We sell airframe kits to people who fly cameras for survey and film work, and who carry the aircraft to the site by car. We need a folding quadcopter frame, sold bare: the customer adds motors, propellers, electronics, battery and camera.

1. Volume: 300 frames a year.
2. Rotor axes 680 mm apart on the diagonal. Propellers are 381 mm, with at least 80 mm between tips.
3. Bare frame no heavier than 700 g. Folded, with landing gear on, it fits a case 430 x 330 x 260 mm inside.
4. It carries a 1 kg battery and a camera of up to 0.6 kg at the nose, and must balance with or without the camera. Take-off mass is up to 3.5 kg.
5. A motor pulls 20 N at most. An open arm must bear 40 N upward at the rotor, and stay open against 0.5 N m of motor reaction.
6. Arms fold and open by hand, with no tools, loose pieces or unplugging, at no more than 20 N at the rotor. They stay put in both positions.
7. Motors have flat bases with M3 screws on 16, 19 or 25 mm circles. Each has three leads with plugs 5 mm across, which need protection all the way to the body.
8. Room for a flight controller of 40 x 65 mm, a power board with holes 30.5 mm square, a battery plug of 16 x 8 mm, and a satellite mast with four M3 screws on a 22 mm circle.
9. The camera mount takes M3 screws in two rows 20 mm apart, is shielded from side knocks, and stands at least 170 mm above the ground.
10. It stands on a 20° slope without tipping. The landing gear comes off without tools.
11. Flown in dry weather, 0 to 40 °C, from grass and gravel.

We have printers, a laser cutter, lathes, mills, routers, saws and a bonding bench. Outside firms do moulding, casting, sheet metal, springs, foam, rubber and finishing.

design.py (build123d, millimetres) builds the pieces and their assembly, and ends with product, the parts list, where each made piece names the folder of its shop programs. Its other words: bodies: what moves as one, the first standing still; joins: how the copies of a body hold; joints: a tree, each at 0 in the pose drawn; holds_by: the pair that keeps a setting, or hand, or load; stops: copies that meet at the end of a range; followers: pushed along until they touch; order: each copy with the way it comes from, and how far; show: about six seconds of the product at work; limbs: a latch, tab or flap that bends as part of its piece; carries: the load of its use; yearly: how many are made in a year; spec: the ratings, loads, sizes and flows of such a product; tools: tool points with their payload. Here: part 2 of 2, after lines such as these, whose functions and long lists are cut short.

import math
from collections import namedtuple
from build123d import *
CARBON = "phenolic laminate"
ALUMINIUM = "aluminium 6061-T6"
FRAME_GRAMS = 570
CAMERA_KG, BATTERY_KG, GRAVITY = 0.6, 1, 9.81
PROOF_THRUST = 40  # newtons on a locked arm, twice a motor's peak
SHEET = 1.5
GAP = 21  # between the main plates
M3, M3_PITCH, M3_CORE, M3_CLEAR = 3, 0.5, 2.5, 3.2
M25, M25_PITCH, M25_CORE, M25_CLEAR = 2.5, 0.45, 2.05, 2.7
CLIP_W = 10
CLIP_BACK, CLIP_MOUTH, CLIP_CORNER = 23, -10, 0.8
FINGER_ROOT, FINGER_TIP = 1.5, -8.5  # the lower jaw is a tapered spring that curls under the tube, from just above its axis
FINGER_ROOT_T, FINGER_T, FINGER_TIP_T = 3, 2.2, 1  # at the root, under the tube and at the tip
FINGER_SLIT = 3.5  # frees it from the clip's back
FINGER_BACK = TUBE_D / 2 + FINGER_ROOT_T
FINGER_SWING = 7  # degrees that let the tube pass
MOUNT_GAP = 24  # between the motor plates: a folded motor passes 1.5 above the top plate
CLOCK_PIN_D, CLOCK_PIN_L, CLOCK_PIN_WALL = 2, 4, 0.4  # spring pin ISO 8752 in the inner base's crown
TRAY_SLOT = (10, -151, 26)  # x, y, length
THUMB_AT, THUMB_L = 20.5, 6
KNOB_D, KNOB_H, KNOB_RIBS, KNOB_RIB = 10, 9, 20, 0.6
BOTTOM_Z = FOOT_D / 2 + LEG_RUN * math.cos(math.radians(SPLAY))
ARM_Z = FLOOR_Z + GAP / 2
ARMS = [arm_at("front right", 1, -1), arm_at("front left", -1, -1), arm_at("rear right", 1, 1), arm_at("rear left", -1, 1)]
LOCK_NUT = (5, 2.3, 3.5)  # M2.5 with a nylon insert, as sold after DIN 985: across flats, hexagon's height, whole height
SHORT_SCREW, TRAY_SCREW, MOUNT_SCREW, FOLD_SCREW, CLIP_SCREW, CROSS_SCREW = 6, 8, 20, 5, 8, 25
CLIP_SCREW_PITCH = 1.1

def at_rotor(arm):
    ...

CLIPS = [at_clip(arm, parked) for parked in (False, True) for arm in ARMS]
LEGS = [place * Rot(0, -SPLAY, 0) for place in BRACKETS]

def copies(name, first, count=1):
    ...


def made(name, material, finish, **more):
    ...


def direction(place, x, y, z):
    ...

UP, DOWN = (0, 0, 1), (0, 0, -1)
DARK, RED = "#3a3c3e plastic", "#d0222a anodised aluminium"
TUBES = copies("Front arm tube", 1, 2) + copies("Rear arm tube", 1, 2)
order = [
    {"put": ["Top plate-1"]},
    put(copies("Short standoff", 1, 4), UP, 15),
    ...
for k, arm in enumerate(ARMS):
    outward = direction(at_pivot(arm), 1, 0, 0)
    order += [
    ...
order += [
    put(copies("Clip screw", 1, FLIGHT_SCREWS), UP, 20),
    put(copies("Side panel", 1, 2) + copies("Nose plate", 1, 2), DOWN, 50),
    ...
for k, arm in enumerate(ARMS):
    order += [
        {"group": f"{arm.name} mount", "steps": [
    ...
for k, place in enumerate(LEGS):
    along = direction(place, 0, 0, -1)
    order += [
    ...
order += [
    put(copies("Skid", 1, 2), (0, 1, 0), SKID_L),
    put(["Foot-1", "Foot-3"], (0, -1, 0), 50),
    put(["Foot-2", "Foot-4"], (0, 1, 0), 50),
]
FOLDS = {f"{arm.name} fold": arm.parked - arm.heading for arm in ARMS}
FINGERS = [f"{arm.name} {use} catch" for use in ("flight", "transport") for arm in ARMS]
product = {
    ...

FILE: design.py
    "pieces": {
        **made("Bottom plate", CARBON, DARK), **made("Top plate", CARBON, DARK), **made("Cover", CARBON, DARK),
        **made("Gimbal tray", CARBON, DARK), **made("Battery plate", CARBON, DARK), **made("Side panel", CARBON, DARK),
        **made("Nose plate", CARBON, DARK), **made("Motor plate", CARBON, DARK),
        **made("Front arm tube", CARBON, DARK), **made("Rear arm tube", CARBON, DARK), **made("Leg", CARBON, DARK), **made("Skid", CARBON, DARK),
        **made("Leg plug", CARBON, DARK),
        **made("Long standoff", ALUMINIUM, RED), **made("Short standoff", ALUMINIUM, RED), **made("Pivot sleeve", ALUMINIUM, RED),
        **made("Clamp half", ALUMINIUM, RED), **made("Clamp base", ALUMINIUM, RED), **made("Leg bracket", ALUMINIUM, RED),
        **made("Pivot pin", "brass C360", "brass"),
        **made("Arm clip", "PA6-GF30", "#d0222a plastic"),
        **made("Tee", "ASA", "black plastic"),
        **made("Foot", "foam", "black foam"), **made("Battery pad", "foam", "black foam"),
        **{name: {"bought": f"ISO7380 M3x{SHORT_SCREW}", "finish": "stainless steel"} for name in ("Top screw", "Bottom screw", "Cover screw", "Battery plate screw")},
        "Tray screw": {"bought": f"ISO7380 M3x{TRAY_SCREW}", "finish": "stainless steel"},
        "Fold screw": {"bought": f"ISO7380 M2.5x{FOLD_SCREW}", "finish": "stainless steel"},
        "Clip screw": {"bought": f"thread-forming screw for plastics {M25} x {CLIP_SCREW}, hexagon socket button head", "finish": "stainless steel", "grams": 0.35,
                       "threads": [{"male": True, "d": M25, "pitch": -CLIP_SCREW_PITCH, "from": [0, 0, 0], "to": [0, 0, -CLIP_SCREW]}]},
        "Cross screw": {"bought": f"ISO7380 M2.5x{CROSS_SCREW}", "finish": "stainless steel"},
        "Cross nut": {"bought": f"nylon-insert lock nut M2.5, {LOCK_NUT[0]} across flats, {LOCK_NUT[2]} high", "finish": "stainless steel", "grams": 0.3,
                      "threads": [{"male": False, "d": M25, "pitch": M25_PITCH, "from": [0, 0, 0], "to": [0, 0, LOCK_NUT[2]]}]},
        "Mount screw": {"bought": f"ISO7380 M3x{MOUNT_SCREW}", "finish": "blackened steel"},
        "Base screw": {"bought": f"ISO7380 M3x{SHORT_SCREW}", "finish": "blackened steel"},
        "Clocking pin": {"bought": f"slotted spring pin ISO 8752 {CLOCK_PIN_D} x {CLOCK_PIN_L}, stainless", "finish": "stainless steel", "grams": 0.06},
        "Bracket screw": {"bought": f"ISO7045 M3x{SHORT_SCREW}"},
        "Thumb screw": {"bought": f"thumb screw M3 x {THUMB_L}, steel stud with a nylon locking patch in a knurled nylon knob {KNOB_D} x {KNOB_H}", "finish": "black plastic", "grams": 1.5,
                        "threads": [{"male": True, "d": M3, "pitch": M3_PITCH, "from": [0, 0, 0], "to": [0, 0, -THUMB_L]}]},
    },
    "bodies": {
        "body": ["Bottom plate-1"],
        **{f"{arm.name} arm": [TUBES[k], *copies("Pivot sleeve", k + 1), *copies("Cross screw", k + 1), *copies("Cross nut", k + 1), *copies("Motor plate", 2 * k + 1, 2),
                               *copies("Clamp half", 2 * k + 1, 2), *copies("Clamp base", 2 * k + 1, 2), *copies("Clocking pin", k + 1),
                               *copies("Mount screw", 4 * k + 1, 4), *copies("Base screw", 4 * k + 1, 4)] for k, arm in enumerate(ARMS)},
    },
    "joins": [
        *[[f"Tee-{k + 1}", other, "glue"] for k in range(len(LEGS)) for other in (f"Leg-{k + 1}", f"Skid-{k // 2 + 1}")],
        *[[f"Leg plug-{k + 1}", f"Leg-{k + 1}", "glue"] for k in range(len(LEGS))],
        *[[f"Clocking pin-{k + 1}", f"Clamp base-{2 * k + 1}", "press"] for k in range(len(ARMS))],
        ["Battery pad-1", "Battery plate-1", "glue"],
        *[[f"Foot-{k + 1}", f"Skid-{k // 2 + 1}", "press"] for k in range(len(LEGS))],  # the foam is stretched over the skid
    ],
    # The flight catch holds the open arm; the transport catch holds the folded one in the same way
    "joints": [{"name": name, "type": "hinge", "on": "body", "moves": f"{arm.name} arm", "at": [*arm.pivot, ARM_Z], "axis": list(UP), "range": sorted([0, FOLDS[name]]),
                "holds_by": [FINGERS[k], TUBES[k]]} for k, (name, arm) in enumerate(zip(FOLDS, ARMS))],
    "stops": [{"joint": name, "at": at, "between": [TUBES[k], f"Arm clip-{k + first}"]} for k, name in enumerate(FOLDS) for at, first in ((0, 1), (FOLDS[name], 5))],
    "limbs": [{"name": name, "of": f"Arm clip-{k + 1}", "box": [[-CLIP_W, CLIP_MOUTH - 1, -GAP / 2], [CLIP_W, FINGER_BACK + FINGER_SLIT / 2, FINGER_ROOT]],
               "at": list((place * Pos(0, FINGER_BACK - FINGER_ROOT_T / 2, FINGER_ROOT)).position), "axis": direction(place, 1, 0, 0), "range": [0, FINGER_SWING]}
              for k, (name, place) in enumerate(zip(FINGERS, CLIPS))],
    "followers": [{"joint": name, "between": [name, TUBES[k % len(ARMS)]], "toward": -1} for k, name in enumerate(FINGERS)],
    "order": order,
    # The tray takes the buyer's camera; motors, propellers and electrics are the buyer's too
    "tools": [{"on": "Gimbal tray-1", "at": [0, TRAY_SLOT[1], BOTTOM_Z - SHEET], "payload_kg": CAMERA_KG}],
    "carries": [{"on": ["Gimbal tray-1"], "newtons": CAMERA_KG * GRAVITY}, {"on": ["Battery plate-1"], "newtons": BATTERY_KG * GRAVITY}],
    "spec": {"grams": FRAME_GRAMS,
             "loads": [{"on": f"Motor plate-{2 * k + 2}", "newtons": PROOF_THRUST, "way": list(UP), "at": list((at_rotor(ARMS[k]) * Pos(0, 0, MOUNT_GAP / 2 + SHEET)).position)} for k in (0, 2)]},
    # The rear arms fold first and open last, as they lie inside the front ones
    "show": [
        {"move": {name: turn for name, turn in FOLDS.items() if "rear" in name}, "seconds": 1.5},
        {"move": {name: turn for name, turn in FOLDS.items() if "front" in name}, "seconds": 1.5},
        {"move": {name: 0 for name in FOLDS if "front" in name}, "seconds": 1.5},
        {"move": {name: 0 for name in FOLDS if "rear" in name}, "seconds": 1.5},
    ],
}
